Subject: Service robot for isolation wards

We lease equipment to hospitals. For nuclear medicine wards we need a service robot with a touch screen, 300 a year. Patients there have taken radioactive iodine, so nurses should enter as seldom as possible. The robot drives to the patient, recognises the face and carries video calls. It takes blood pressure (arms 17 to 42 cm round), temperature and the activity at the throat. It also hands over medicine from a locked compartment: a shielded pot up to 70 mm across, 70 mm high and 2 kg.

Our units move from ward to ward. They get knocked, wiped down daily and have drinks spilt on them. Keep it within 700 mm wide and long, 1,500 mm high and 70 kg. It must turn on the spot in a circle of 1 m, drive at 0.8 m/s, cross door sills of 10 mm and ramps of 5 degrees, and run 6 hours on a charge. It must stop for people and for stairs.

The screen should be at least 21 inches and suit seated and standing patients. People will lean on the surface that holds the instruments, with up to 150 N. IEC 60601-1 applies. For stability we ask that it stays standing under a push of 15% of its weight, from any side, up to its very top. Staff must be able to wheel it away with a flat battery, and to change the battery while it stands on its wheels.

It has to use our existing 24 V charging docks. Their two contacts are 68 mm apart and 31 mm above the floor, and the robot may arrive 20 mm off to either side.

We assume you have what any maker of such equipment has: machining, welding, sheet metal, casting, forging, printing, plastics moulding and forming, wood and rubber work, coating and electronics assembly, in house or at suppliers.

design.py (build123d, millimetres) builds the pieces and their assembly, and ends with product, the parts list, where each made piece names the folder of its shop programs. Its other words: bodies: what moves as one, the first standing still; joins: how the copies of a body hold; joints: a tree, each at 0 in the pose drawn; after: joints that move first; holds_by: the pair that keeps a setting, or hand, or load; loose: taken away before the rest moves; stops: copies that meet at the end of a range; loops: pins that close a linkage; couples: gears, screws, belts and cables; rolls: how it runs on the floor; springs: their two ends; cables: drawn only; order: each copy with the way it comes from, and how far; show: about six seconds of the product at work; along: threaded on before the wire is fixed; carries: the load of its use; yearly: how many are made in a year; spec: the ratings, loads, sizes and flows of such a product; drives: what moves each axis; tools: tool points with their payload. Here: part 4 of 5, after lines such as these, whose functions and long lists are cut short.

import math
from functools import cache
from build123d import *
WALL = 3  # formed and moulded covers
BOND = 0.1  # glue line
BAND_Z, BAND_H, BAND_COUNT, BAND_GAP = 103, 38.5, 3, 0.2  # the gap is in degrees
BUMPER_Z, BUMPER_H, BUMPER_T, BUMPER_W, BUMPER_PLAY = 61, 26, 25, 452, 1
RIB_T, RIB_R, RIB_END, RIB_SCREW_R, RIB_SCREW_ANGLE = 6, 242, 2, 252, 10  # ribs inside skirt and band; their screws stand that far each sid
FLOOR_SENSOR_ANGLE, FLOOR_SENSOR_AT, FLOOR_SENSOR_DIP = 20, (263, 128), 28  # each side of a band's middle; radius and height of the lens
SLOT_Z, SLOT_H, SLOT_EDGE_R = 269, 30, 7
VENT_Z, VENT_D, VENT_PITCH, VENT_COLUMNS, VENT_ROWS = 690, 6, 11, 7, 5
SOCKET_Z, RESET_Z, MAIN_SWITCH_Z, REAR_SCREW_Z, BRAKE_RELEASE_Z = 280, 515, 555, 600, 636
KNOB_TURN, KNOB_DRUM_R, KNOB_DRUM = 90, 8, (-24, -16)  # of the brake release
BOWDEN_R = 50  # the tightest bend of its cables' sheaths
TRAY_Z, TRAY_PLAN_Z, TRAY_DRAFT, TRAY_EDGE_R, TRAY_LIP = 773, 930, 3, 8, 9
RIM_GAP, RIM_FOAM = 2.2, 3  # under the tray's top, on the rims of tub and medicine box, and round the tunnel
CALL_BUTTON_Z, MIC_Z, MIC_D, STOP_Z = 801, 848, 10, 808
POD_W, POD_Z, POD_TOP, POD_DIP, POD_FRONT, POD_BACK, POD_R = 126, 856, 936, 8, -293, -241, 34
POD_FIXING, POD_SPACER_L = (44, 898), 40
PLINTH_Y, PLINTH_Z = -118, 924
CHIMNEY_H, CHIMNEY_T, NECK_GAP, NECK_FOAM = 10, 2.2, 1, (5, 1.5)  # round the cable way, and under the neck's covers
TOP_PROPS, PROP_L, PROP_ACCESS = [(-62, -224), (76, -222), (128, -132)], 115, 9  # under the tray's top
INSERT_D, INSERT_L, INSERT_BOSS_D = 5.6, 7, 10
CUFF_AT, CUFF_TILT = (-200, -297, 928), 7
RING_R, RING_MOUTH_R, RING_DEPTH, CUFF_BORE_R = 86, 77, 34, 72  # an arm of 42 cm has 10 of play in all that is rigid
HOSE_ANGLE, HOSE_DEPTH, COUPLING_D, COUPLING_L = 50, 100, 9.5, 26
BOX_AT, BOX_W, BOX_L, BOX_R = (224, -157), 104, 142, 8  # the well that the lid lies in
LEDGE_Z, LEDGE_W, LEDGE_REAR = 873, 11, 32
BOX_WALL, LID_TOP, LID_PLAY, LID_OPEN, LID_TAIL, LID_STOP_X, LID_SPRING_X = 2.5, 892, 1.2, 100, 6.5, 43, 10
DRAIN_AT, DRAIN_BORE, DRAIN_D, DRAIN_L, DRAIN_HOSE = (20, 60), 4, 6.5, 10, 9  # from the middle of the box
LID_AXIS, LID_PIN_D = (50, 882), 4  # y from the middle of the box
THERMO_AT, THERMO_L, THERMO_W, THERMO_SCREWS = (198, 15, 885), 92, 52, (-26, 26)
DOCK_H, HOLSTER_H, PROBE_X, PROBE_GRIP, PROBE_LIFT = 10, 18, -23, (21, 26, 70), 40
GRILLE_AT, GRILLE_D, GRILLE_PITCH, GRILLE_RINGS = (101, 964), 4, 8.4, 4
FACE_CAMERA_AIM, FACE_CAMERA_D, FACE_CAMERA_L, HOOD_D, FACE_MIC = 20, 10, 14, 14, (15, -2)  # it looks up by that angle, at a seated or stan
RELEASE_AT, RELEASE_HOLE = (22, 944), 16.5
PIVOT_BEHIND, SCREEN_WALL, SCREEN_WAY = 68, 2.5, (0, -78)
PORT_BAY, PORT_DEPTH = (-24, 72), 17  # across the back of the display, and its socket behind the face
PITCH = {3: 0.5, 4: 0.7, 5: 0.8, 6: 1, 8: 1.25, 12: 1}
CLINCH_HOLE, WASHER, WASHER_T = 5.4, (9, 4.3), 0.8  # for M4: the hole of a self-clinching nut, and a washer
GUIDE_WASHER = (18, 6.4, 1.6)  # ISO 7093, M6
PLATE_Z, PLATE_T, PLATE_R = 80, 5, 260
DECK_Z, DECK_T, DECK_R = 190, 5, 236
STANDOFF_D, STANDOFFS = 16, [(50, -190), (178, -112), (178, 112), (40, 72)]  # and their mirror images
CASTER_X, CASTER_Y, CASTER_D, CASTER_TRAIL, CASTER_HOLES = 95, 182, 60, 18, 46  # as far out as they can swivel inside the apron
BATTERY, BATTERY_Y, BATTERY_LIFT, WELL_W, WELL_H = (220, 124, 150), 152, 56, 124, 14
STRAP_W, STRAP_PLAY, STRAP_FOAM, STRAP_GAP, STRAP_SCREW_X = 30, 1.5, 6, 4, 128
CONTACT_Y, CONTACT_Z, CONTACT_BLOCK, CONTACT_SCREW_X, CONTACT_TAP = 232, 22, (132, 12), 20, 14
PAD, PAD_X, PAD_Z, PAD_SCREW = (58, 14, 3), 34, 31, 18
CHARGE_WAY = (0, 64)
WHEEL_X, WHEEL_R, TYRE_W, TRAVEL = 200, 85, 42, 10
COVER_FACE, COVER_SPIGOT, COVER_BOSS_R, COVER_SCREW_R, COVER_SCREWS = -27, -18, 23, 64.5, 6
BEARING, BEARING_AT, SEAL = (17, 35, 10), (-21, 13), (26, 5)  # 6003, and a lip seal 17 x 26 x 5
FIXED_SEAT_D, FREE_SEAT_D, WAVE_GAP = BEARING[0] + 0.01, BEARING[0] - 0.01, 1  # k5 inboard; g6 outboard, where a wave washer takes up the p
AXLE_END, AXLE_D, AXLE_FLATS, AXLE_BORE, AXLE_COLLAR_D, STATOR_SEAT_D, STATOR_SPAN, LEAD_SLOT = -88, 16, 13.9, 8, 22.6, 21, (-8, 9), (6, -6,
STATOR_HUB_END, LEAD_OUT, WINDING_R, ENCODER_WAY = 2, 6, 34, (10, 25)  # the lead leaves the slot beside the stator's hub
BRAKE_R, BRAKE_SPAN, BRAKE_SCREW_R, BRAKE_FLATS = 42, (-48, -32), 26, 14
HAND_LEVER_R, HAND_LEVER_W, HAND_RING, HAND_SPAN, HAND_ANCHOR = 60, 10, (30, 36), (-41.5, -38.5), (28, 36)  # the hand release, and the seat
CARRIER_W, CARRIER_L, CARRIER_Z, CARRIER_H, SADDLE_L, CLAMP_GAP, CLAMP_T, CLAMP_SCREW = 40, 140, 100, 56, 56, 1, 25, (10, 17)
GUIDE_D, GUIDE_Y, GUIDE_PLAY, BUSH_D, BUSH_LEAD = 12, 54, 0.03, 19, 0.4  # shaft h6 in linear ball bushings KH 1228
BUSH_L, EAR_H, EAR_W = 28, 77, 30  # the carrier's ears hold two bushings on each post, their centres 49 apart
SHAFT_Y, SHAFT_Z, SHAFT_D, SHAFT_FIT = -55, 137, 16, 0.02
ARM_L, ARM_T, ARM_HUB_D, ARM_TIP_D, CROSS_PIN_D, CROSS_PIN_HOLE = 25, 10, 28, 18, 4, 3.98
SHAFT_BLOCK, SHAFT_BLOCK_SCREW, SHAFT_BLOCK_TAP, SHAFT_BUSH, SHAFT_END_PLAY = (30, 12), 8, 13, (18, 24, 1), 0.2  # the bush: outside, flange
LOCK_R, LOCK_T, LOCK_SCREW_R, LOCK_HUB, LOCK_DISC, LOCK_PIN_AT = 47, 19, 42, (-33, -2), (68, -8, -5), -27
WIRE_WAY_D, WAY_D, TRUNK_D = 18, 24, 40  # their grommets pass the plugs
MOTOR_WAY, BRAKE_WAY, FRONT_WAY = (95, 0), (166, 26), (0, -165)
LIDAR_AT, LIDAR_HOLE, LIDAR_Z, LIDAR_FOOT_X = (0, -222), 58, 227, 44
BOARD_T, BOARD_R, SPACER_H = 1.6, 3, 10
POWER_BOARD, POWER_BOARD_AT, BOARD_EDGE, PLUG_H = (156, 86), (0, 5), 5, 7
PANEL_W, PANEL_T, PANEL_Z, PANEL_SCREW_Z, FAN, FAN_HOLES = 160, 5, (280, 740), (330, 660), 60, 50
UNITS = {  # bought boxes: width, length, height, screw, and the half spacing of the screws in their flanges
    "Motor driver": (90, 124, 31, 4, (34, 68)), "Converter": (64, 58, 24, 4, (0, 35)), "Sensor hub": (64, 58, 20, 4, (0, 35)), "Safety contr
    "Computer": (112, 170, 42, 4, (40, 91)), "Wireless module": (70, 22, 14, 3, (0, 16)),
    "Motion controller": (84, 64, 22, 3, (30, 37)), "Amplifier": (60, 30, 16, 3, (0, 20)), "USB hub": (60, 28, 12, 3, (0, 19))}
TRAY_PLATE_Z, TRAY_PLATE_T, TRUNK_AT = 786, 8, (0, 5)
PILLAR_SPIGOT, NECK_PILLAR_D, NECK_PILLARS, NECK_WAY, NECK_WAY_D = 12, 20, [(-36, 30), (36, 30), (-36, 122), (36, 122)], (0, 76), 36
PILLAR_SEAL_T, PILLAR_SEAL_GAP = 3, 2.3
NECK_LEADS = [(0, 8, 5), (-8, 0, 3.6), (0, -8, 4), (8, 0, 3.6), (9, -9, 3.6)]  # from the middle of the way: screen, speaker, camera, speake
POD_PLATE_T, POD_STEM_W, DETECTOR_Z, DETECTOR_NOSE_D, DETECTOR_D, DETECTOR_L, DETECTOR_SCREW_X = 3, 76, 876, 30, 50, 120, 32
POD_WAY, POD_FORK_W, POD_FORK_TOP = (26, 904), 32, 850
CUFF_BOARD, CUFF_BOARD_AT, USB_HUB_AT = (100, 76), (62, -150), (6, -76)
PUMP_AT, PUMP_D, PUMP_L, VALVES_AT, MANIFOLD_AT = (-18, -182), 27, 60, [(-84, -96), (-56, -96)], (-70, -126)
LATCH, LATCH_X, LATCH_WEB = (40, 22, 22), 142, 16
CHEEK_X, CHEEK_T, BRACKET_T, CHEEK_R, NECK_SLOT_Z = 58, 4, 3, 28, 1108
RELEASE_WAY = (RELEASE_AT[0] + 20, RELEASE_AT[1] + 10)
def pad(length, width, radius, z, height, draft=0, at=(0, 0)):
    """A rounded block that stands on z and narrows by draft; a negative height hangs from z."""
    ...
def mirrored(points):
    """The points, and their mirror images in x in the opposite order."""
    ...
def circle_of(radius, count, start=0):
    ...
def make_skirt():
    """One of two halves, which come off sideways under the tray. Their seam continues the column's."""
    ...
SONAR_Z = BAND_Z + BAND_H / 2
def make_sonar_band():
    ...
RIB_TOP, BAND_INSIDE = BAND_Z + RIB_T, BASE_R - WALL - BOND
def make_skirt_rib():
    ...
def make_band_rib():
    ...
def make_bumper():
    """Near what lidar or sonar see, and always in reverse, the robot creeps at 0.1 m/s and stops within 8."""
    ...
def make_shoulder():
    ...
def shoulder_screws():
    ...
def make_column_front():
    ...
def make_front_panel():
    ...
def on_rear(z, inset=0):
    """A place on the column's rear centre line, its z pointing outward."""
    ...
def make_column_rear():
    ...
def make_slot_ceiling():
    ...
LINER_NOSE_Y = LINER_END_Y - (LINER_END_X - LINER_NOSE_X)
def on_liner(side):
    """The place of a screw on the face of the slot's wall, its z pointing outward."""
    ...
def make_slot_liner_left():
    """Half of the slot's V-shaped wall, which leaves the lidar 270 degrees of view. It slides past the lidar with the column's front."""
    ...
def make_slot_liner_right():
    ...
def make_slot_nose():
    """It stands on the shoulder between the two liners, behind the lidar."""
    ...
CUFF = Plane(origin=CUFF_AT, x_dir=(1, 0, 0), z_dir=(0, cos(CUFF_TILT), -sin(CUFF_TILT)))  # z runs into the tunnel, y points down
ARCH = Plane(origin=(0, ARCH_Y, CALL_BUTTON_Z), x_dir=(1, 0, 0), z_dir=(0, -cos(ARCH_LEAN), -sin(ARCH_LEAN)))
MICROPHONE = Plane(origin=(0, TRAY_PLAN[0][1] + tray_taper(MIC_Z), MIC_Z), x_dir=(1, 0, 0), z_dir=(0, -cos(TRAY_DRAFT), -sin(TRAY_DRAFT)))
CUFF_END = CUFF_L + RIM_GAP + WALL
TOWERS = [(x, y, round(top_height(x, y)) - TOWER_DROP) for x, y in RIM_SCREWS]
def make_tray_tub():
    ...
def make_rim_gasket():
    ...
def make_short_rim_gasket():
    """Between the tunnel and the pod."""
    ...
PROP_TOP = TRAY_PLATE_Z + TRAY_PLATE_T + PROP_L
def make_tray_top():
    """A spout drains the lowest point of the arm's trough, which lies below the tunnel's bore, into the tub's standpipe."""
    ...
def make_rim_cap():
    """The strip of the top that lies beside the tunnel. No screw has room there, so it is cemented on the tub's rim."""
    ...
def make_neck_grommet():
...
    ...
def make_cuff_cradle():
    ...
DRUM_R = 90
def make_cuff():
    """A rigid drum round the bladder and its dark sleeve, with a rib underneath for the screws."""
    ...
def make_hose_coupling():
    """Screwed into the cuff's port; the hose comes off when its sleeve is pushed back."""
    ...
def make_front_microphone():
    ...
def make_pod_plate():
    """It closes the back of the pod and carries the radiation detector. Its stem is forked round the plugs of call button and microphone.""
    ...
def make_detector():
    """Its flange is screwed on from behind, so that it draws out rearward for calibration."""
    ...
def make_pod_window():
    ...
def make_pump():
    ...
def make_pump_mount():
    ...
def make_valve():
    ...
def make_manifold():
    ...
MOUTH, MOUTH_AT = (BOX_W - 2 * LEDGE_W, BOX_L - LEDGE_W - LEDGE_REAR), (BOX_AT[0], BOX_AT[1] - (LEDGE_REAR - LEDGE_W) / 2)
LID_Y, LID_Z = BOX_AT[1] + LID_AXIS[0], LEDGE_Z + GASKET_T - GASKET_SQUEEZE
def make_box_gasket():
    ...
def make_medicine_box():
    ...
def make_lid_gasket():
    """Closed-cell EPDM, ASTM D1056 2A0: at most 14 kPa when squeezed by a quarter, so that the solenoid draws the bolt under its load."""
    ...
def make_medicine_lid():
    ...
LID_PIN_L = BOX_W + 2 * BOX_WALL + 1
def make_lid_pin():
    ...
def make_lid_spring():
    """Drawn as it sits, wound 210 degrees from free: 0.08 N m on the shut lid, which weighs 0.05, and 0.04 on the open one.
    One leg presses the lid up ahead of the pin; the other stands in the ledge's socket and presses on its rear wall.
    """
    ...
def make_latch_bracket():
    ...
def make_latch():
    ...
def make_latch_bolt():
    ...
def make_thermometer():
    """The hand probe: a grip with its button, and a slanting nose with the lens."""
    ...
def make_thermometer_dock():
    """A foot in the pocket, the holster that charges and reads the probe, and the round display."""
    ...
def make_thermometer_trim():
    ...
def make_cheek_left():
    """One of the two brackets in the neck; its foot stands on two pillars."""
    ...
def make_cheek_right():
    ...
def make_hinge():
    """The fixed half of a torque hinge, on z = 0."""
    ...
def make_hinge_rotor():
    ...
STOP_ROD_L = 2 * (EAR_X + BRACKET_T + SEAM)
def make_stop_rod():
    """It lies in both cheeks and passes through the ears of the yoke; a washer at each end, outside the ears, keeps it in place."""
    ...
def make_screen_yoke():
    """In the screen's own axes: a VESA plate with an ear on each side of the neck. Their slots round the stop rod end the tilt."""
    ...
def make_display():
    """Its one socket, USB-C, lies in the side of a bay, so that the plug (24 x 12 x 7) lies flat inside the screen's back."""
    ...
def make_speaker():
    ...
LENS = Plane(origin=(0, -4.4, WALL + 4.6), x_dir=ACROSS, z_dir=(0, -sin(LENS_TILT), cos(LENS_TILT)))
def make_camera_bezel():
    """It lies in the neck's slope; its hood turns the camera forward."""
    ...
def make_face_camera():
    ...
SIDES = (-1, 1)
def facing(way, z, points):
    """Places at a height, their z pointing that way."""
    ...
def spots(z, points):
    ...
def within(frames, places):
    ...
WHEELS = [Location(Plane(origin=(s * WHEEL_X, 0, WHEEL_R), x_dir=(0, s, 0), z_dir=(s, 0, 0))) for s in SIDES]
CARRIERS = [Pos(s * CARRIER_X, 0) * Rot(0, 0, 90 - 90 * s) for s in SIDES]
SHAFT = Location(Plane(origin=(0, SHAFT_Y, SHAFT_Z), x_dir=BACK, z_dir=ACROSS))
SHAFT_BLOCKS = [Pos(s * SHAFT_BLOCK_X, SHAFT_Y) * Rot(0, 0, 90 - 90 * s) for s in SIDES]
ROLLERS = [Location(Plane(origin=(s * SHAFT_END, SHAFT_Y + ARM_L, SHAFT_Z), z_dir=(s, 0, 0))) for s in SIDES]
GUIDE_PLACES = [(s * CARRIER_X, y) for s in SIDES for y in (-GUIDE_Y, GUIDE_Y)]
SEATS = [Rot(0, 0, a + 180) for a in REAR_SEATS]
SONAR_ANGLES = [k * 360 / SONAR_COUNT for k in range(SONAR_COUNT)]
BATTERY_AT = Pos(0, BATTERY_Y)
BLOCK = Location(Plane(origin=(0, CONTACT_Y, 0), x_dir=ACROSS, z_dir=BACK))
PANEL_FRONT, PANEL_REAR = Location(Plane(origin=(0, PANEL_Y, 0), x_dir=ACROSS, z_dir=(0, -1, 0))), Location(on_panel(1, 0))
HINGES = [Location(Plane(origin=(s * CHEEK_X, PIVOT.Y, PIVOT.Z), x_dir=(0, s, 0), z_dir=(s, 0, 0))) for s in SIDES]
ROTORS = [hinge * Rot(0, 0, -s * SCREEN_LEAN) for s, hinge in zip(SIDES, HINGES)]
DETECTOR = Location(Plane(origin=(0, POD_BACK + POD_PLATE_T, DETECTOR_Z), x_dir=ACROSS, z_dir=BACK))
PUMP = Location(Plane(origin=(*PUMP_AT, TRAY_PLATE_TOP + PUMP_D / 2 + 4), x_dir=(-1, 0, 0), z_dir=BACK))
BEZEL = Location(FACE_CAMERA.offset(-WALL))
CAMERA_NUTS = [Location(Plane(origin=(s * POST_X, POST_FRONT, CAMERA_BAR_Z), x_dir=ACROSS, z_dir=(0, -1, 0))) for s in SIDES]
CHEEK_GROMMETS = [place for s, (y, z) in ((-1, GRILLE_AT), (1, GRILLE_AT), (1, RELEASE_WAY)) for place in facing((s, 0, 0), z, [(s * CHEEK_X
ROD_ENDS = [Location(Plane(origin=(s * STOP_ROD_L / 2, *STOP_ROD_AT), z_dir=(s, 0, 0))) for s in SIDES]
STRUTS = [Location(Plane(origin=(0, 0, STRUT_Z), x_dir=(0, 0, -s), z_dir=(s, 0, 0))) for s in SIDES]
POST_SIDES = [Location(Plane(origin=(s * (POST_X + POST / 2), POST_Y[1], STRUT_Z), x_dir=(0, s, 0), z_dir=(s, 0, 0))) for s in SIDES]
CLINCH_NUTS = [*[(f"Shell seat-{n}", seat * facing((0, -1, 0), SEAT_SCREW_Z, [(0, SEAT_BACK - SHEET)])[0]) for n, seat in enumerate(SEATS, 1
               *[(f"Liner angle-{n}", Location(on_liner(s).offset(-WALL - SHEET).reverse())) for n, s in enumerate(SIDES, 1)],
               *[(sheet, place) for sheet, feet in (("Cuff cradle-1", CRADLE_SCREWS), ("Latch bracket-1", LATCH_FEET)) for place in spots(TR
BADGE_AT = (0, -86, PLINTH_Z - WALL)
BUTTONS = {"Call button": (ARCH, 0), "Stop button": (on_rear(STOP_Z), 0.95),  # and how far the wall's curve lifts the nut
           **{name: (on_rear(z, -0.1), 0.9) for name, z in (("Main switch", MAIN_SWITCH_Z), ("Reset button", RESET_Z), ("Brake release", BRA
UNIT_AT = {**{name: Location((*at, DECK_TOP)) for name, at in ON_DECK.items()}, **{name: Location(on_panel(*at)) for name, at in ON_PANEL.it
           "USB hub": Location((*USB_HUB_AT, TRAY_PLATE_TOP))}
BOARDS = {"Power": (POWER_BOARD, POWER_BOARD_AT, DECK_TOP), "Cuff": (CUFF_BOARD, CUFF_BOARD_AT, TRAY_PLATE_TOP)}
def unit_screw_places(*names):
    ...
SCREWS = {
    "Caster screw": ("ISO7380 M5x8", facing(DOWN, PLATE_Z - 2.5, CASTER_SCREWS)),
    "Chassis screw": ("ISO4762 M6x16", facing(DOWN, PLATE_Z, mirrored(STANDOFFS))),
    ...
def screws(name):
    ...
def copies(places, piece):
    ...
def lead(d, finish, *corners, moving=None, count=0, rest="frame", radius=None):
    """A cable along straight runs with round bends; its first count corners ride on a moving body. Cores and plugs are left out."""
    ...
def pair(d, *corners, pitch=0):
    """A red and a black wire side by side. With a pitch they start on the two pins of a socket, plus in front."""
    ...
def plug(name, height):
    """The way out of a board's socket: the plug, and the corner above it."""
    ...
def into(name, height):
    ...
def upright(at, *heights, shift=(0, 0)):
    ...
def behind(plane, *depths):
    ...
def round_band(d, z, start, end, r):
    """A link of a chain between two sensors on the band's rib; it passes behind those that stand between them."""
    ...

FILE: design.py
def wiring():
    black, red, grey, yellow, hose = "black rubber", "red rubber", "grey rubber", "yellow rubber", "clear"
    hub, converter, safety, usb = ON_DECK["Sensor hub"], ON_DECK["Converter"], ON_DECK["Safety controller"], USB_HUB_AT
    hub_top, converter_top, safety_top = (DECK_TOP + UNITS[name][2] for name in ("Sensor hub", "Converter", "Safety controller"))
    usb_top, rear, bumper_top, under_ribs = TRAY_PLATE_TOP + UNITS["USB hub"][2], PANEL_Y + PANEL_T + 19, BUMPER_Z + BUMPER_H, BAND_Z - RIB_T - 1.8
    driver, controller, amplifier, computer = ([ON_PANEL[name][1] + s * UNITS[name][1] / 2 for s in SIDES] for name in ("Motor driver", "Motion controller", "Amplifier", "Computer"))
    front_way = lambda k, top: upright(FRONT_WAY, 150, top, shift=circle_of(5.5, 5)[k])
    to_safety = lambda k: [*front_way(k, 241), *upright(safety, 241, safety_top, shift=(20 - 10 * k, -14))]
    from_safety = lambda x, z: upright(safety, safety_top, z, shift=(x, 14))
    to_computer = lambda s, z: [(s * 102, rear, z), (s * UNITS["Computer"][0] / 2, rear, z)]
    to_button = lambda s, z: [(s * 30, 124, z), (s * 11, 124, z)]
    to_usb = lambda k, z: upright(usb, z, usb_top, shift=(10 * k - 25, 0))
    trunk = lambda k, low, high: upright(TRUNK_AT, low, high, shift=circle_of(10.5, 6)[k])
    neck = lambda k, low, high: upright(NECK_WAY, low, high, shift=NECK_LEADS[k][:2])
    on_screen = lambda x, depth: SCREEN.from_local_coords((x, SCREEN_WAY[1], depth))
    floor_z, pod_y, port_z = FLOOR_SENSOR_AT[1] + 4, POD_FRONT + 21, TRAY_PLATE_TOP + 7
    cables = [
        *pair(5, *plug("battery", 264), (-102, 44, 264), *upright((-96, 112), 264, BATTERY_Z + BATTERY[2]), pitch=7.2),
        *pair(4, *plug("motors", 256), *upright((10, 62), 275, driver[0]), pitch=7.2),
        lead(5, red, *plug("converter", 236), (16, -84, 236), *upright(converter, 238, converter_top, shift=(-12, 14))),
        lead(5, black, *upright(converter, converter_top, 250, shift=(4, 14)), (110, 30, 254), *to_computer(1, 335)),
        lead(5, grey, (0, LIDAR_AT[1] + 28, 256), (0, -130, 256), (-38, -66, 256), (-42, -10, 300), (-102, 34, 310), *to_computer(-1, 335)),
        lead(4, grey, *upright((20, 66), driver[1], controller[0])),
        lead(4, grey, *upright(hub, hub_top, 250, shift=(20, 16)), (-100, -24, 250), *upright((-25, 10), 250, 420), *upright((-20, 68), 480, controller[0])),
        lead(3, black, bearing_from_front(BAND_INSIDE - 16, 0) + (SONAR_Z,), (*front_way(2, 0)[0][:2], SONAR_Z), front_way(2, 235)[1], *upright(hub, 235, hub_top, shift=(20, -10))),
        lead(2.5, black, *upright((0, -PLATE_R - 4.5), bumper_top, under_ribs), (0, -200, under_ribs), *to_safety(3)),
        lead(2.5, black, *upright((0, PLATE_R + 4.5), bumper_top, under_ribs), (0, 224, under_ribs), (-118, 220, under_ribs),
             (-118, 80, under_ribs), (-62, 66, 100), (-52, -125, 110), *to_safety(1)),
        lead(3, black, *[bearing_from_front(r, FLOOR_SENSOR_ANGLE) + (floor_z,) for r in (FLOOR_SENSOR_AT[0] - 9, 238)], (40, -215, floor_z), *to_safety(0)),
        lead(3, black, (-LOCK_T / 2, SHAFT_Y - LOCK_R, SHAFT_Z), (-LOCK_T / 2, -135, SHAFT_Z), *to_safety(4)),
        lead(3, grey, *upright((96, 112), BATTERY_Z + BATTERY[2], 262), (100, 34, 272), (34, 24, 420), *upright((32, 62), 480, controller[0])),
        lead(4, yellow, *plug("safety", 246), *from_safety(22, 246)[::-1]),
        lead(3, yellow, *from_safety(10, 246), (12, -60, 256), (14, 24, 420), *upright((0, 68), 480, controller[0])),
        lead(4, yellow, *from_safety(-12, 246), (-16, -56, 256), (-14, 24, 400), *trunk(2, 500, 812), (0, 60, STOP_Z + 4), *behind(on_rear(STOP_Z), 60, 30)),
        lead(3, yellow, *from_safety(-2, 246), (-6, -60, 258), (-10, -44, 330), (-90, 30, 370), (-90, 100, 470), (-60, 124, RESET_Z), to_button(-1, RESET_Z)[1]),
        lead(4, red, *plug("main switch", 310), (88, 30, 380), (88, 100, 470), (62, 112, 520), *to_button(1, MAIN_SWITCH_Z)),
        lead(6, red, *behind(on_rear(SOCKET_Z), 28, 46), (-40, 120, 256), (-34, 20, 272), *into("socket", 264)),
        lead(3, yellow, *from_safety(-22, 250), (-26, -60, 262), (18, 40, 240), (22, 110, 256), *behind(Plane(Location(on_rear(SOCKET_Z)) * Pos(7, 0)), 46, 28)),
        lead(3, yellow, *[on_rear(SOCKET_Z).from_local_coords((0, -v, -20)) for v in (11, 40)], (0, 146, 420), (-24, 138, 500), (-24, 132, 590),
             *[on_rear(BRAKE_RELEASE_Z).from_local_coords((-v, v, -14)) for v in (20, 7.8)]),
        lead(6, red, *plug("tray", 340), *trunk(5, 440, 836), *into("supply", 836)),
        lead(5, grey, (-30, rear, computer[1]), *upright((-PANEL_WAY[0], rear + 8), 510, PANEL_WAY[1]), (-PANEL_WAY[0], 40, PANEL_WAY[1]), *trunk(4, 660, 828), *to_usb(0, 828)),
        lead(3, grey, (14, rear - 12, computer[1]), (14, rear - 12, 503)),
        lead(3, grey, (44, rear - 8, computer[1]), *upright((42, rear - 8), 540, PANEL_WAY[1] + 2), (PANEL_WAY[0] + 4, PANEL_Y + 3, PANEL_WAY[1] + 2), *upright((PANEL_WAY[0] + 4, 66), PANEL_WAY[1] + 2, controller[1])),
        lead(4, grey, *upright((-44, rear - 6), computer[1], 556), *upright((-PANEL_WAY[0] + 4, rear - 6), 580, PANEL_WAY[1] + 4), *upright((-PANEL_WAY[0] + 4, 68), PANEL_WAY[1] + 4, amplifier[0])),
        *pair(1.5, (-20, rear + 4, computer[1]), (-20, rear - 1, 530), (-20, rear - 1, 620), *upright((-14, PANEL_Y + 13), 645, VENT_Z - 20)),
        lead(4, grey, *[CAMERA_BACK.from_local_coords((x, 0, 9)) for x in (12, 36)], (36, -30, 590), (36, 10, 400), (104, 34, 350), *to_computer(1, 365)),
        # The screen's lead hangs in a bow in the neck, which gives the 30 that the tilt draws out
        lead(5, black, on_screen(PORT_BAY[1], PORT_DEPTH), on_screen(0, PORT_DEPTH), on_screen(0, PORT_DEPTH + 17), (0, 168, NECK_SLOT_Z - 2), (-38, 164, 1060), (24, 146, 1010), (0, 130, 965),
             *neck(0, 955, 880), *trunk(1, 830, 680), (PANEL_WAY[0] - 5, 40, PANEL_WAY[1] - 2), *upright((PANEL_WAY[0] - 5, rear + 8), PANEL_WAY[1] - 2, 570), *upright((26, rear + 4), 530, computer[1]),
             moving="screen", count=3),
        lead(4, grey, *behind(Plane(BEZEL * Location(LENS)), FACE_CAMERA_L, FACE_CAMERA_L + 17), *neck(2, 955, 880), *to_usb(1, 850)),
        *[wire for at in mirrored([FACE_MIC]) for wire in pair(1, *behind(Plane(BEZEL * Pos(*at)), 12, 24), *behind(Plane(BEZEL * Location(LENS) * Pos(at[0] / 5, 0)), FACE_CAMERA_L + 12, FACE_CAMERA_L))],
        lead(3, grey, (20, BADGE_AT[1], BADGE_AT[2] - 8), (20, BADGE_AT[1], 860), *to_usb(5, 835)),
        lead(3, grey, (10, pod_y, POD_WAY[1]), (POD_WAY[0], pod_y, POD_WAY[1]), (POD_WAY[0], -120, POD_WAY[1]), *to_usb(2, 880)),
        lead(4, grey, (0, POD_BACK + POD_PLATE_T + DETECTOR_L, DETECTOR_Z), (11, usb[1], DETECTOR_Z), to_usb(3, 0)[1]),
        *pair(1.2, *behind(MICROPHONE, 12, 20), (0, POD_BACK - 6, MIC_Z - 5), (0, -130, MIC_Z - 5), *to_usb(4, 838)),
        lead(3, grey, *plug("serial", 826), (50, usb[1], 826), (56, usb[1], port_z), (usb[0] + 30, usb[1], port_z)),
        lead(3, black, *behind(ARCH, 10, 32), (20, -200, 826), *into("call", 826)),
        *pair(1.5, *plug("pump", 837), *upright(PUMP_AT, 837, PUMP.position.Z + PUMP_D / 2 - 1.5, shift=(0, -24)), pitch=3.96),
        *[wire for name, at, z in zip(("bleed valve", "dump valve"), VALVES_AT, (832, 826)) for wire in pair(1.5, *plug(name, z), *upright(at, z, TRAY_PLATE_TOP + 14), pitch=2.5)],
        lead(4, grey, *plug("latch", LID_AXIS[1]), (LATCH_X - 8, LATCH_Y + 36, LID_AXIS[1]), (LATCH_X - 8, LATCH_Y + LATCH[1] / 2, LID_AXIS[1])),
        lead(3, grey, *plug("thermometer", 845), *upright(THERMO_AT, 850, THERMO_AT[2])),
        *pair(1.2, *plug("release", 852), (20, -10, 858), *neck(4, 870, RELEASE_WAY[1]),
              (30, *RELEASE_WAY), (CHEEK_X + 6, *RELEASE_WAY), *behind(on_neck(*RELEASE_AT), 25, 18), pitch=2),
        lead(6, hose, (PUMP_AT[0], PUMP_AT[1] + PUMP_L / 2, PUMP.position.Z), (PUMP_AT[0], MANIFOLD_AT[1], port_z + 2), (MANIFOLD_AT[0] + 22, MANIFOLD_AT[1], port_z + 1)),
        *[lead(5, hose, (x, y - 16, port_z), (x, MANIFOLD_AT[1] + 7, port_z)) for x, y in VALVES_AT],
        lead(4, hose, *upright(MANIFOLD_AT, TRAY_PLATE_TOP + 14, 836, shift=(14, 0)), *into("pressure", 836)),
        lead(DRAIN_HOSE, hose, *upright(DRAIN, LEDGE_Z - BOX_WALL - DRAIN_L, TRAY_Z - 1)),
    ]
    # The cuff's hose lies in a loop on the plate, which pays out as the tunnel is lifted
    port = [CUFF.from_local_coords(PORT.offset(DRUM_R + COUPLING_L + out).origin) for out in (0, 40)]
    loop = [(-66, -164, port_z + 2), (-140, -160, port_z), (-146, -104, port_z + 4), (-104, -78, 836)]
    cables.append(lead(6, hose, *port, *loop, *upright(MANIFOLD_AT, 844, TRAY_PLATE_TOP + 14, shift=(-4, 0))))
    for angles, half, z, r in ((SONAR_ANGLES, 5, SONAR_Z, BAND_INSIDE - 10), (FLOOR_SENSOR_ANGLES, 2, floor_z, FLOOR_SENSOR_AT[0] - 5)):
        chain = sorted((a + 180) % 360 - 180 for a in angles)
        cables += [round_band(3, z, a + half, b - half, r) for a, b in zip(chain, chain[1:])]
    for k, (s, name) in enumerate(zip(SIDES, ("right", "left"))):
        x, on_wheel = s * WHEEL_X, lambda *p: (WHEELS[k] * Pos(*p)).position
        cables += [
            lead(5, black, on_wheel(0, WINDING_R, LEAD_OUT), on_wheel(0, 0, LEAD_OUT), *upright((s * MOTOR_WAY[0], 0), WHEEL_R, 110), (s * MOTOR_WAY[0], 16, 146),
                 *upright((s * MOTOR_WAY[0], 0), 178, 228), (s * MOTOR_WAY[0], 16, 276), *upright((s * 30, 56), 292, driver[0]), moving=f"{name} carrier", count=4),
            lead(2, grey, on_wheel(*ENCODER_WAY, STATOR_SPAN[0]), on_wheel(*ENCODER_WAY, LEAD_OUT), on_wheel(3, math.sqrt(WINDING_R ** 2 - 9), LEAD_OUT), moving=f"{name} carrier", count=3),
            lead(3, black, *upright((x + s * sum(BRAKE_SPAN) / 2, 0), WHEEL_R + BRAKE_R, 140), (s * 162, 44, 156), *upright((s * BRAKE_WAY[0], BRAKE_WAY[1]), 176, 222), (s * 120, -14, 236),
                 *[(-60, -4, 236), (40, -4, 236)] * (1 - k), *into(f"{name} brake", 236), moving=f"{name} carrier", count=2),
            lead(3.5, (black, red)[k], (s * (PAD_X - PAD_SCREW), CONTACT_Y - 5, PAD_Z), *upright((s * 4, CONTACT_Y - 22), PAD_Z, PLATE_Z - 11), *upright(CHARGE_WAY, PLATE_Z - 11, 243, shift=(s * 4, 0)),
                 *[(px + s * 2.5, py, z) for px, py, z in into("charge", 243)]),
            *pair(1.5, *[(s * u, *GRILLE_AT) for u in (on_neck(*GRILLE_AT).origin.X - WALL - 20, 34)], *neck(2 + s, GRILLE_AT[1], 870), *trunk((3, 0)[k], 830, 720), *upright((s * 12, 70), 684, amplifier[1])),
        ]
        # A Bowden cable: the sheath runs from the brake's housing to that of the release, the wire from the lever to the knob's drum. Its bow gives the wheel's travel
        on_knob = lambda u: on_rear(BRAKE_RELEASE_Z).from_local_coords((s * u, s * KNOB_DRUM_R, sum(KNOB_DRUM) / 2))
        sheath = lead(5, black, *upright(HAND_WAYS[k], WHEEL_R + HAND_ANCHOR[1], 234), *[(-146, 40, 268)] * (1 - k), (s * 124, 20, 380), (s * 104, 72, 490),
                      on_knob(50), on_knob(8), moving=f"{name} carrier", count=1, radius=BOWDEN_R)
        (_, _, start), *_, (_, _, end) = sheath["through"]
        nipple = on_wheel(HAND_LEVER_R, -1.3, sum(HAND_SPAN) / 2)
        cables += [sheath, {"d": 1.5, "finish": "steel", "through": [[f"{name} brake lever", list(nipple), start], *sheath["through"], ["brake knob", list(on_knob(0)), end]]}]
    return cables


if __name__ == "__main__":
    assembly = Compound(children=[
        Pos(0, 0, PLATE_Z) * make_chassis_plate(),  # Chassis plate-1
        Location() * make_apron(),  # Apron-1
        BATTERY_AT * make_battery_well(),  # Battery well-1
        BATTERY_AT * Rot(0, 0, 90) * make_battery_strap(),  # Battery strap-1
        *copies([Rot(0, 0, 0), Rot(0, 0, 180)], make_skirt()),  # Skirt
        *copies([Rot(0, 0, 0), Rot(0, 0, 180)], make_skirt_rib()),  # Skirt rib
        Location() * make_shoulder(),  # Shoulder-1
        Location() * make_column_front(),  # Column front-1
        Location() * make_column_rear(),  # Column rear-1
        Location() * make_front_panel(),  # Front panel-1
        Location() * make_slot_ceiling(),  # Slot ceiling-1
        Location() * make_slot_liner_left(),  # Slot liner left-1
        Location() * make_slot_liner_right(),  # Slot liner right-1
        Location() * make_tray_tub(),  # Tray tub-1
        Location() * make_tray_top(),  # Tray top-1
        Location() * make_rim_gasket(),  # Rim gasket-1
        Location() * make_short_rim_gasket(),  # Short rim gasket-1
        Location() * make_box_gasket(),  # Box gasket-1
        Location() * make_rim_cap(),  # Rim cap-1
        Location() * make_tunnel_seal(),  # Tunnel seal-1
        Location() * make_short_tunnel_seal(),  # Short tunnel seal-1
        Location() * make_neck_gasket(),  # Neck gasket-1
        Pos(*NECK_WAY, PLINTH_Z + CHIMNEY_H) * make_neck_grommet(),  # Neck grommet-1
        Location() * make_pod(),  # Pod-1
        Location() * make_pod_plate(),  # Pod plate-1
        Location() * make_medicine_box(),  # Medicine box-1
        Location() * make_medicine_lid(),  # Medicine lid-1
        Location() * make_lid_spring(),  # Lid spring-1
        Location() * make_cheek_left(),  # Cheek left-1
        Location() * make_cheek_right(),  # Cheek right-1
        Location() * make_neck_left(),  # Neck left-1
        Location() * make_neck_right(),  # Neck right-1
        Location(Plane.XZ.offset(-LINER_NOSE_Y - WALL / 2)) * Pos(0, SLOT_Z) * make_slot_nose(),  # Slot nose-1
        Pos(0, BATTERY_Y, BATTERY_Z) * make_battery(),  # Battery-1
        Pos(0, BATTERY_Y, STRAP_Z) * pad(BATTERY[0] - 20, STRAP_W, 1, 0, -STRAP_FOAM),  # Battery pad-1
        *copies(spots(0, CASTERS), make_caster_plate()),  # Caster plate
        *copies(spots(0, CASTERS), make_caster_fork()),  # Caster fork
        *copies(facing(ACROSS, CASTER_D / 2, [(x, y + CASTER_TRAIL) for x, y in CASTERS]), make_caster_wheel()),  # Caster wheel
        *copies([Rot(0, 0, a) for a in FLOOR_SENSOR_ANGLES], make_floor_sensor()),  # Floor sensor
        *copies(spots(PLATE_TOP, RIB_SCREWS), make_spacer(4, 7, BAND_Z - RIB_T - PLATE_TOP, PLATE_T, 10)),  # Rib spacer
        BLOCK * make_contact_block(),  # Contact block-1
        *copies(within([BLOCK], spots(CONTACT_BLOCK[1], mirrored([(PAD_X, -PAD_Z)]))), make_charging_pad()),  # Charging pad
        *copies(within([BLOCK], facing(DOWN, 0, [(x, -z) for x, z in PAD_SCREWS])), make_nut(3, 5.5, 2.4)),  # Pad nut
        *copies(spots(PLATE_TOP, mirrored(STANDOFFS)), make_deck_standoff()),  # Deck standoff
        *copies(facing(DOWN, DECK_Z, GUIDE_PLACES), make_guide_post()),  # Guide post
        *copies(facing(DOWN, PLATE_Z, GUIDE_PLACES), tube(*GUIDE_WASHER[:2], 0, GUIDE_WASHER[2])),  # Guide washer
        *copies(spots(PLATE_TOP, GUIDE_PLACES), tube(24, GUIDE_D + 0.2, 0, CARRIER_Z - TRAVEL - PLATE_TOP)),  # Stop ring
        *copies(within(spots(CARRIER_Z, GUIDE_PLACES), [Pos(0, 0, 0), Pos(0, 0, EAR_H - BUSH_L)]), tube(BUSH_D + 0.04, GUIDE_D + GUIDE_PLAY, 0, BUSH_L)),  # Guide bush
        *copies(within(CARRIERS, [Pos(0, 0, CARRIER_TOP)]), make_suspension_spring()),  # Suspension spring
        *copies(within(CARRIERS, [Pos(0, 0, DECK_Z)]), make_buffer()),  # Buffer
        *copies(CARRIERS, make_wheel_carrier()),  # Wheel carrier
        *copies(CARRIERS, make_axle_cap()),  # Axle cap
        *copies(WHEELS, make_axle()),  # Axle
        *copies(WHEELS, make_axle_grommet()),  # Axle grommet
        *copies(WHEELS, make_stator()),  # Stator
        *copies(WHEELS, make_rotor()),  # Rotor
        *copies(WHEELS, make_wheel_hub()),  # Wheel hub
        *copies(WHEELS, make_hub_cover()),  # Hub cover
        *copies(WHEELS, make_tyre()),  # Tyre
        *copies(WHEELS, make_brake()),  # Brake
        *copies(WHEELS, make_brake_lever()),  # Brake lever
        *copies(WHEELS, make_brake_disc()),  # Brake disc
        *copies(WHEELS, make_encoder_head()),  # Encoder head
        *copies(WHEELS, tube(62, 2 * COVER_BOSS_R + 0.06, COVER_SPIGOT, STATOR_SPAN[0] - 4)),  # Encoder ring
        *copies(WHEELS, tube(SEAL[0] + 0.2, BEARING[0], COVER_FACE, COVER_FACE + SEAL[1])),  # Lip seal
        *copies(within(WHEELS, [Pos(0, 0, at) for at in BEARING_AT]), make_bearing_inner_ring()),  # Bearing inner ring
        *copies(WHEELS, tube(22, BEARING[0] + 0.3, BEARING_AT[1] - WAVE_GAP, BEARING_AT[1])),  # Wave washer
        *copies(within(WHEELS, [Pos(0, 0, at) for at in BEARING_AT]), make_bearing_outer_ring()),  # Bearing outer ring
        SHAFT * make_cross_shaft(),  # Cross shaft-1
        *copies([SHAFT * Pos(0, 0, at - ARM_T / 2) for at in CROSS_PINS[:2]], make_shaft_arm()),  # Shaft arm
        *copies(spots(SHAFT_Z - ARM_HUB_D / 2, [(x, SHAFT_Y) for x in CROSS_PINS]), chamfered(CROSS_PIN_D, 0, ARM_HUB_D, 0.4)),  # Cross pin
        *copies(ROLLERS, make_track_roller()),  # Track roller
        *copies(within(ROLLERS, facing(DOWN, -ARM_T, [(0, 0)])), make_nut(6, 10, 5.2)),  # Roller nut
        *copies(SHAFT_BLOCKS, make_shaft_block()),  # Shaft block
        *copies(within(SHAFT_BLOCKS, facing(ACROSS, SHAFT_Z, [(SHAFT_BLOCK[1] / 2, 0)])), make_shaft_bush()),  # Shaft bush
        SHAFT * make_shaft_brake(),  # Shaft brake-1
        SHAFT * make_shaft_brake_hub(),  # Shaft brake hub-1
        Pos(0, SHAFT_Y) * Rot(0, 0, -90) * make_shaft_brake_bracket(),  # Shaft brake bracket-1
        *copies(SEATS, make_shell_seat()),  # Shell seat
        *copies([Rot(0, 0, a) for a in BAND_ANGLES], make_sonar_band()),  # Sonar band
        *copies([Rot(0, 0, a) for a in BAND_ANGLES], make_band_rib()),  # Band rib
        *copies([Rot(0, 0, a) for a in SONAR_ANGLES], make_sonar()),  # Sonar
        *copies([Rot(0, 0, 0), Rot(0, 0, 180)], make_bumper()),  # Bumper
        Pos(0, 0, DECK_Z) * make_deck(),  # Deck-1

        *copies(spots(DECK_TOP, DECK_WAYS) + spots(PLATE_TOP, [CHARGE_WAY]) + within([PANEL_REAR], spots(0, mirrored([PANEL_WAY]))), make_grommet(WAY_D, DECK_T)),  # Grommet
        *copies(spots(DECK_TOP, POSTS), make_column_post()),  # Column post
        *copies(spots(DECK_TOP, shoulder_screws()), make_shoulder_pillar()),  # Shoulder pillar
        *copies([Pos(*tuple(on_liner(s).offset(-WALL).origin)[:2], SLOT_Z) * Rot(0, 0, 180 + 45 * s) for s in SIDES], make_liner_angle()),  # Liner angle
        *copies(STRUTS, make_front_strut()),  # Front strut
        *copies(STRUTS, make_strut_block()),  # Strut block
        *copies([place for _, place in CLINCH_NUTS], make_clinch_nut()),  # Clinch nut
        Pos(*LIDAR_AT) * Rot(0, 0, 90) * make_lidar_bracket(),  # Lidar bracket-1
        Pos(*LIDAR_AT, LIDAR_Z) * make_lidar(),  # Lidar-1
        UNIT_AT["Motor driver"] * make_unit("Motor driver"),  # Motor driver-1
        *copies(unit_screw_places("Motor driver"), tube(*WASHER, 0, WASHER_T)),  # Driver washer
        UNIT_AT["Converter"] * make_unit("Converter", 7),  # Converter-1
        UNIT_AT["Sensor hub"] * make_unit("Sensor hub"),  # Sensor hub-1
        UNIT_AT["Safety controller"] * make_unit("Safety controller"),  # Safety controller-1
        UNIT_AT["Computer"] * make_unit("Computer", 12),  # Computer-1
        UNIT_AT["Wireless module"] * make_unit("Wireless module"),  # Wireless module-1
        UNIT_AT["Motion controller"] * make_unit("Motion controller"),  # Motion controller-1
        UNIT_AT["Amplifier"] * make_unit("Amplifier"),  # Amplifier-1
        UNIT_AT["USB hub"] * make_unit("USB hub"),  # USB hub-1
        *copies([place for size, at, z in BOARDS.values() for place in spots(z, board_screws(size, at))], make_spacer(3, 5.5, SPACER_H, 4, 7)),  # Board spacer
        *copies(facing(DOWN, PROP_TOP, TOP_PROPS), make_spacer(4, 7, PROP_L, 6, 10)),  # Top prop
        *copies(POD_BOSSES + spots(PROP_TOP, TOP_PROPS) + [Pos(*at) for at in TOWERS], tube(INSERT_D + 0.06, 4, 0, INSERT_L)),  # Insert
        *copies(within(POD_BOSSES, facing(DOWN, 0, [(0, 0)])), make_spacer(4, 7, POD_SPACER_L, 6, 10)),  # Pod spacer
        Pos(*POWER_BOARD_AT, DECK_TOP + SPACER_H) * make_power_board(),  # Power board-1
        PANEL_REAR * Pos(0, 0, -PANEL_T) * make_electronics_panel(),  # Electronics panel-1
        *copies(within([PANEL_REAR], spots(-PANEL_T, PANEL_SCREWS)) + POST_SIDES + CAMERA_NUTS, make_slot_nut()),  # Slot nut
        PANEL_REAR * Pos(0, VENT_Z + 10) * make_fan(),  # Fan-1
        PANEL_REAR * Pos(0, REAR_SCREW_Z) * make_rear_spacer(),  # Rear spacer-1
        Location(CAMERA_BACK) * make_depth_camera(),  # Depth camera-1
        Location() * make_camera_bracket(),  # Camera bracket-1
        Location(BUTTONS["Call button"][0]) * make_button(22, 38, 3, 10),  # Call button-1
        Location(BUTTONS["Stop button"][0]) * make_button(22, 40, 24, 30, 6),  # Stop button-1
        Location(BUTTONS["Main switch"][0]) * make_button(22, 28, 4, 28),  # Main switch-1
        Location(BUTTONS["Reset button"][0]) * make_button(22, 28, 2, 28),  # Reset button-1
        Location(BUTTONS["Brake release"][0]) * make_brake_release(),  # Brake release-1
        Location(BUTTONS["Brake release"][0]) * make_brake_knob(),  # Brake knob-1
        Location(BUTTONS["Charging socket"][0]) * make_charging_socket(),  # Charging socket-1
        *copies([Location(plane.offset(-WALL - lift - 3)) for plane, lift in BUTTONS.values()], make_nut(22, 25, 3)),  # Button nut
        Pos(0, 0, TRAY_PLATE_Z) * make_tray_plate(),  # Tray plate-1
        Pos(*TRUNK_AT, TRAY_PLATE_TOP) * make_grommet(TRUNK_D, TRAY_PLATE_T),  # Trunk grommet-1
        *copies(spots(TRAY_PLATE_TOP, NECK_PILLARS), make_neck_pillar()),  # Neck pillar
        *copies(spots(NECK_Z - SPIGOT_L, NECK_PILLARS), tube(NECK_PILLAR_D, PILLAR_SPIGOT, 0, PILLAR_SEAL_T)),  # Pillar seal
        Pos(CUFF_AT[0], 0, 0) * make_cuff_cradle(),  # Cuff cradle-1
        Location(CUFF) * make_cuff_barrel(),  # Cuff barrel-1
        Location(CUFF) * make_cuff_ring(),  # Cuff ring-1
        Location(CUFF) * make_cuff(),  # Cuff-1
        Location(CUFF.offset(CUFF_END - WALL)) * make_cuff_end(),  # Cuff end-1
        Location(CUFF.offset(CUFF_END - WALL - RIM_FOAM)) * make_end_gasket(),  # End gasket-1
        Location(CUFF.offset(RING_DEPTH + RIM_GAP - RIM_FOAM)) * make_mouth_gasket(),  # Mouth gasket-1
        Location(CUFF) * Location(PORT.offset(DRUM_R)) * make_hose_coupling(),  # Hose coupling-1
        Pos(*CUFF_BOARD_AT, TRAY_PLATE_TOP + SPACER_H) * make_cuff_board(),  # Cuff board-1
        PUMP * make_pump(),  # Pump-1
        PUMP * make_pump_mount(),  # Pump mount-1
        *copies(spots(TRAY_PLATE_TOP, VALVES_AT), make_valve()),  # Valve
        Pos(*MANIFOLD_AT, TRAY_PLATE_TOP) * make_manifold(),  # Manifold-1
        DETECTOR * make_detector(),  # Radiation detector-1
        *copies(facing(BACK, POD_WAY[1], [(POD_WAY[0], POD_BACK + POD_PLATE_T)]), make_grommet(WIRE_WAY_D, POD_PLATE_T)),  # Pod grommet
        *copies(CHEEK_GROMMETS, make_grommet(WIRE_WAY_D, CHEEK_T)),  # Cheek grommet
        Location(POD) * make_pod_window(),  # Pod window-1
        Location(POD) * pad(20, 20, 2, -BOND, -40),  # Pod camera-1
        Location(MICROPHONE) * make_front_microphone(),  # Front microphone-1
        *copies(within([BEZEL], spots(0, mirrored([FACE_MIC]))), tube(MIC_D - BOND, 0, -12, 0)),  # Microphone
        Pos(*BADGE_AT) * pad(60, 40, 3, 0, -8),  # Badge reader-1
        Pos(*MOUTH_AT, LEDGE_Z) * make_lid_gasket(),  # Lid gasket-1
        *copies(spots(TRAY_PLATE_TOP + BOX_WALL, BOX_SCREWS), tube(*WASHER, 0, WASHER_T)),  # Box washer
        Location(Plane(origin=(BOX_AT[0] - LID_PIN_L / 2, LID_Y, LID_AXIS[1]), z_dir=ACROSS)) * make_lid_pin(),  # Lid pin-1
        *copies([place for s in SIDES for place in facing((s, 0, 0), LID_AXIS[1], [(BOX_AT[0] + s * (LID_SPRING_X + 1.4), LID_Y)])], tube(7, LID_PIN_D + 0.2, 0, 36)),  # Lid sleeve
        Pos(LATCH_X, LATCH_Y, 0) * make_latch_bracket(),  # Latch bracket-1
        Pos(LATCH_X, LATCH_Y, LID_AXIS[1]) * make_latch(),  # Latch-1
        Pos(LATCH_X, LATCH_Y, LID_AXIS[1]) * make_latch_bolt(),  # Latch bolt-1
        Pos(*THERMO_AT) * Pos(PROBE_X, 0, DOCK_H) * make_thermometer(),  # Thermometer-1
        Pos(*THERMO_AT) * make_thermometer_dock(),  # Thermometer dock-1
        Pos(*THERMO_AT) * make_thermometer_trim(),  # Thermometer trim-1
        *copies([Location(on_neck(*GRILLE_AT, s).offset(-WALL - BOND)) for s in SIDES], make_speaker()),  # Speaker
        Location(on_neck(*RELEASE_AT)) * make_button(16, 19, 14, 18),  # Release button-1
        Location(on_neck(*RELEASE_AT).offset(-WALL - 3)) * make_nut(16, 19, 3),  # Release nut-1
        BEZEL * make_camera_bezel(),  # Camera bezel-1
        BEZEL * Location(LENS) * make_face_camera(),  # Face camera-1
        Location(Plane(origin=(-STOP_ROD_L / 2, *STOP_ROD_AT), z_dir=ACROSS)) * make_stop_rod(),  # Stop rod-1
        *copies(ROD_ENDS, tube(16, 4.3, 0, 1)),  # Rod washer
        *copies(HINGES, make_hinge()),  # Hinge
        *copies(ROTORS, make_hinge_rotor()),  # Hinge rotor
        Location(SCREEN) * make_screen_yoke(),  # Screen yoke-1
        Location(SCREEN) * make_screen_back(),  # Screen back-1
        Location(SCREEN) * make_screen_bezel(),  # Screen bezel-1
        Location(SCREEN) * make_display(),  # Display-1
        *screws("Caster screw"),  # Caster screw
        *screws("Chassis screw"),  # Chassis screw
        *screws("Guide screw"),  # Guide screw
        *screws("Strap screw"),  # Strap screw
        *screws("Rib screw"),  # Rib screw
        *screws("Sensor screw"),  # Sensor screw
        *screws("Block screw"),  # Block screw
        *screws("Pad screw"),  # Pad screw
        *screws("Clamp screw"),  # Clamp screw
        *screws("Hub screw"),  # Hub screw
        *screws("Disc screw"),  # Disc screw
        *screws("Shaft block screw"),  # Shaft block screw
        *screws("Shaft brake screw"),  # Shaft brake screw
        *screws("Bracket screw"),  # Bracket screw
        *screws("Deck screw"),  # Deck screw
        *screws("Buffer screw"),  # Buffer screw
        *screws("Post screw"),  # Post screw
        *screws("Pillar screw"),  # Pillar screw
        *screws("Deck unit screw"),  # Deck unit screw
        *screws("Lidar screw"),  # Lidar screw
        *screws("Lidar foot screw"),  # Lidar foot screw
        *screws("Panel screw"),  # Panel screw
        *screws("Computer screw"),  # Computer screw
        *screws("Driver screw"),  # Driver screw
        *screws("Wireless screw"),  # Wireless screw
        *screws("Controller screw"),  # Controller screw
        *screws("Fan screw"),  # Fan screw
        *screws("Spacer screw"),  # Spacer screw
        *screws("Shoulder screw"),  # Shoulder screw
        *screws("Slot screw"),  # Slot screw
        *screws("Strut screw"),  # Strut screw
        *screws("Strut block screw"),  # Strut block screw
        *screws("Camera screw"),  # Camera screw
        *screws("Camera bar screw"),  # Camera bar screw
        *screws("Rear screw"),  # Rear screw
        *screws("Tray screw"),  # Tray screw
        *screws("Tub screw"),  # Tub screw
        *screws("Prop screw"),  # Prop screw
        *screws("Rim screw"),  # Rim screw
        *screws("Neck foot screw"),  # Neck foot screw
        *screws("Cradle screw"),  # Cradle screw
        *screws("Cuff screw"),  # Cuff screw
        *screws("Cuff end screw"),  # Cuff end screw
        *screws("Pod screw"),  # Pod screw
        *screws("Pod cover screw"),  # Pod cover screw
        *screws("Detector screw"),  # Detector screw
        *screws("Box screw"),  # Box screw
        *screws("Latch screw"),  # Latch screw
        *screws("USB hub screw"),  # USB hub screw
        *screws("Thermometer screw"),  # Thermometer screw
        *screws("Neck screw"),  # Neck screw
        *screws("Hinge screw"),  # Hinge screw
        *screws("Cover screw"),  # Cover screw
        *screws("Ear screw"),  # Ear screw
        *screws("Rod screw"),  # Rod screw
        *screws("Screen screw"),  # Screen screw
        *screws("Power board screw"),  # Power board screw
        *screws("Cuff board screw"),  # Cuff board screw
    ])

# ---------------------------------------------------------------- product

WHITE, BLACK, CYAN, METAL = "white plastic", "black plastic", "#10a5e0 plastic", "aluminium"


def made(material, finish, *names, **more):
    return {name: {"folder": name.lower().replace(" ", "_"), "material": material, "finish": finish, **more} for name in names}


def bought(what, grams, finish, material="ABS", threads=()):
    return {"bought": what, "grams": grams, "finish": finish, "material": material, **({"threads": list(threads)} if threads else {})}


def thread(d, start, end, male=False):
    return {"male": male, "d": d, "pitch": PITCH.get(d, 1), "from": list(start), "to": list(end)}


def named(name, numbers=None):
    """The names of a piece's copies: all of a screw's, or those with these numbers."""
    return [f"{name}-{n}" for n in numbers or range(1, len(SCREWS[name][1]) + 1)]


def first(count):
    return range(1, count + 1)


def share(k, count):
    """The numbers of the copies on the k-th side, where each side has that many."""
    return range((k - 1) * count + 1, k * count + 1)


def put(what, way=None, travel=30, **more):
    step = {"put": [what] if isinstance(what, str) else what, **more}
    return {**step, "from": [round(v, 4) for v in way], "travel": travel} if way else step


def drive_in(name, numbers=None, travel=40):
    """Steps that put screws in, each along its own axis."""
    places, steps = SCREWS[name][1], {}
    for n in numbers or first(len(places)):
        steps.setdefault(tuple(round(v, 4) + 0.0 for v in Plane(places[n - 1]).z_dir), []).append(f"{name}-{n}")
    return [put(names, way, travel) for way, names in steps.items()]


def group(name, steps, way=None, travel=30, **more):
    return [{"group": name, "steps": steps}, put(f"@{name}", way, travel, **more)]


def clinch(sheet):
    """Steps that press the nuts into a piece of sheet."""
    return [put(f"Clinch nut-{n}", Plane(place).z_dir, 8) for n, (other, place) in enumerate(CLINCH_NUTS, 1) if other == sheet]


def button_steps(name, n):
    way = BUTTONS[name][0].z_dir
    return [put([f"{name}-1", *["Brake knob-1"] * (name == "Brake release")], way, 40), put(f"Button nut-{n}", -way, 32)]


def wheel_steps(k):
    out, inward = (SIDES[k - 1], 0, 0), (-SIDES[k - 1], 0, 0)
    inner, outer = [[f"Bearing inner ring-{n}", f"Bearing outer ring-{n}"] for n in share(k, 2)]
    wheel = [put(f"Axle-{k}"), put(f"Axle grommet-{k}", inward), *group(f"stator {k}", [put(f"Stator-{k}"), put(f"Encoder head-{k}", inward)], out, 50),
             put(inner, inward, 90), put(f"Wave washer-{k}", out), put(outer, out),
             *group(f"cover {k}", [put(f"Hub cover-{k}"), put(f"Lip seal-{k}", inward), put(f"Encoder ring-{k}", out)], inward, 90),
             *group(f"hub {k}", [put(f"Wheel hub-{k}"), put(f"Rotor-{k}", inward, 45), put(f"Tyre-{k}", out, 55)], out, 60),
             *drive_in("Hub screw", share(k, COVER_SCREWS)), put(f"Brake disc-{k}", inward, 70), *drive_in("Disc screw", share(k, 3)), put([f"Brake-{k}", f"Brake lever-{k}"], inward, 65),
             *group(f"carrier {k}", [put(f"Wheel carrier-{k}"), *[put(named("Guide bush", share(k, 4)[n::2]), way, 60) for n, way in enumerate((DOWN, UP))]], UP, 80),
             put(f"Axle cap-{k}", DOWN), *drive_in("Clamp screw", share(k, 4))]
    return group(f"drive {k}", wheel, out)


def shaft_steps():
    steps = [put("Cross shaft-1"), put(["Shaft brake-1", "Shaft brake hub-1"], (-1, 0, 0), 120), put("Cross pin-3", UP), put("Shaft brake bracket-1", ACROSS, 120), *drive_in("Shaft brake screw")]
    for k, s in enumerate(SIDES, 1):
        steps += [*group(f"shaft block {k}", [put(f"Shaft block-{k}"), put(f"Shaft bush-{k}", (s, 0, 0))], (s, 0, 0)),
                  *group(f"shaft arm {k}", [put(f"Shaft arm-{k}"), put(f"Track roller-{k}", (s, 0, 0)), put(f"Roller nut-{k}", (-s, 0, 0))], (s, 0, 0)), put(f"Cross pin-{k}", UP)]
    return steps
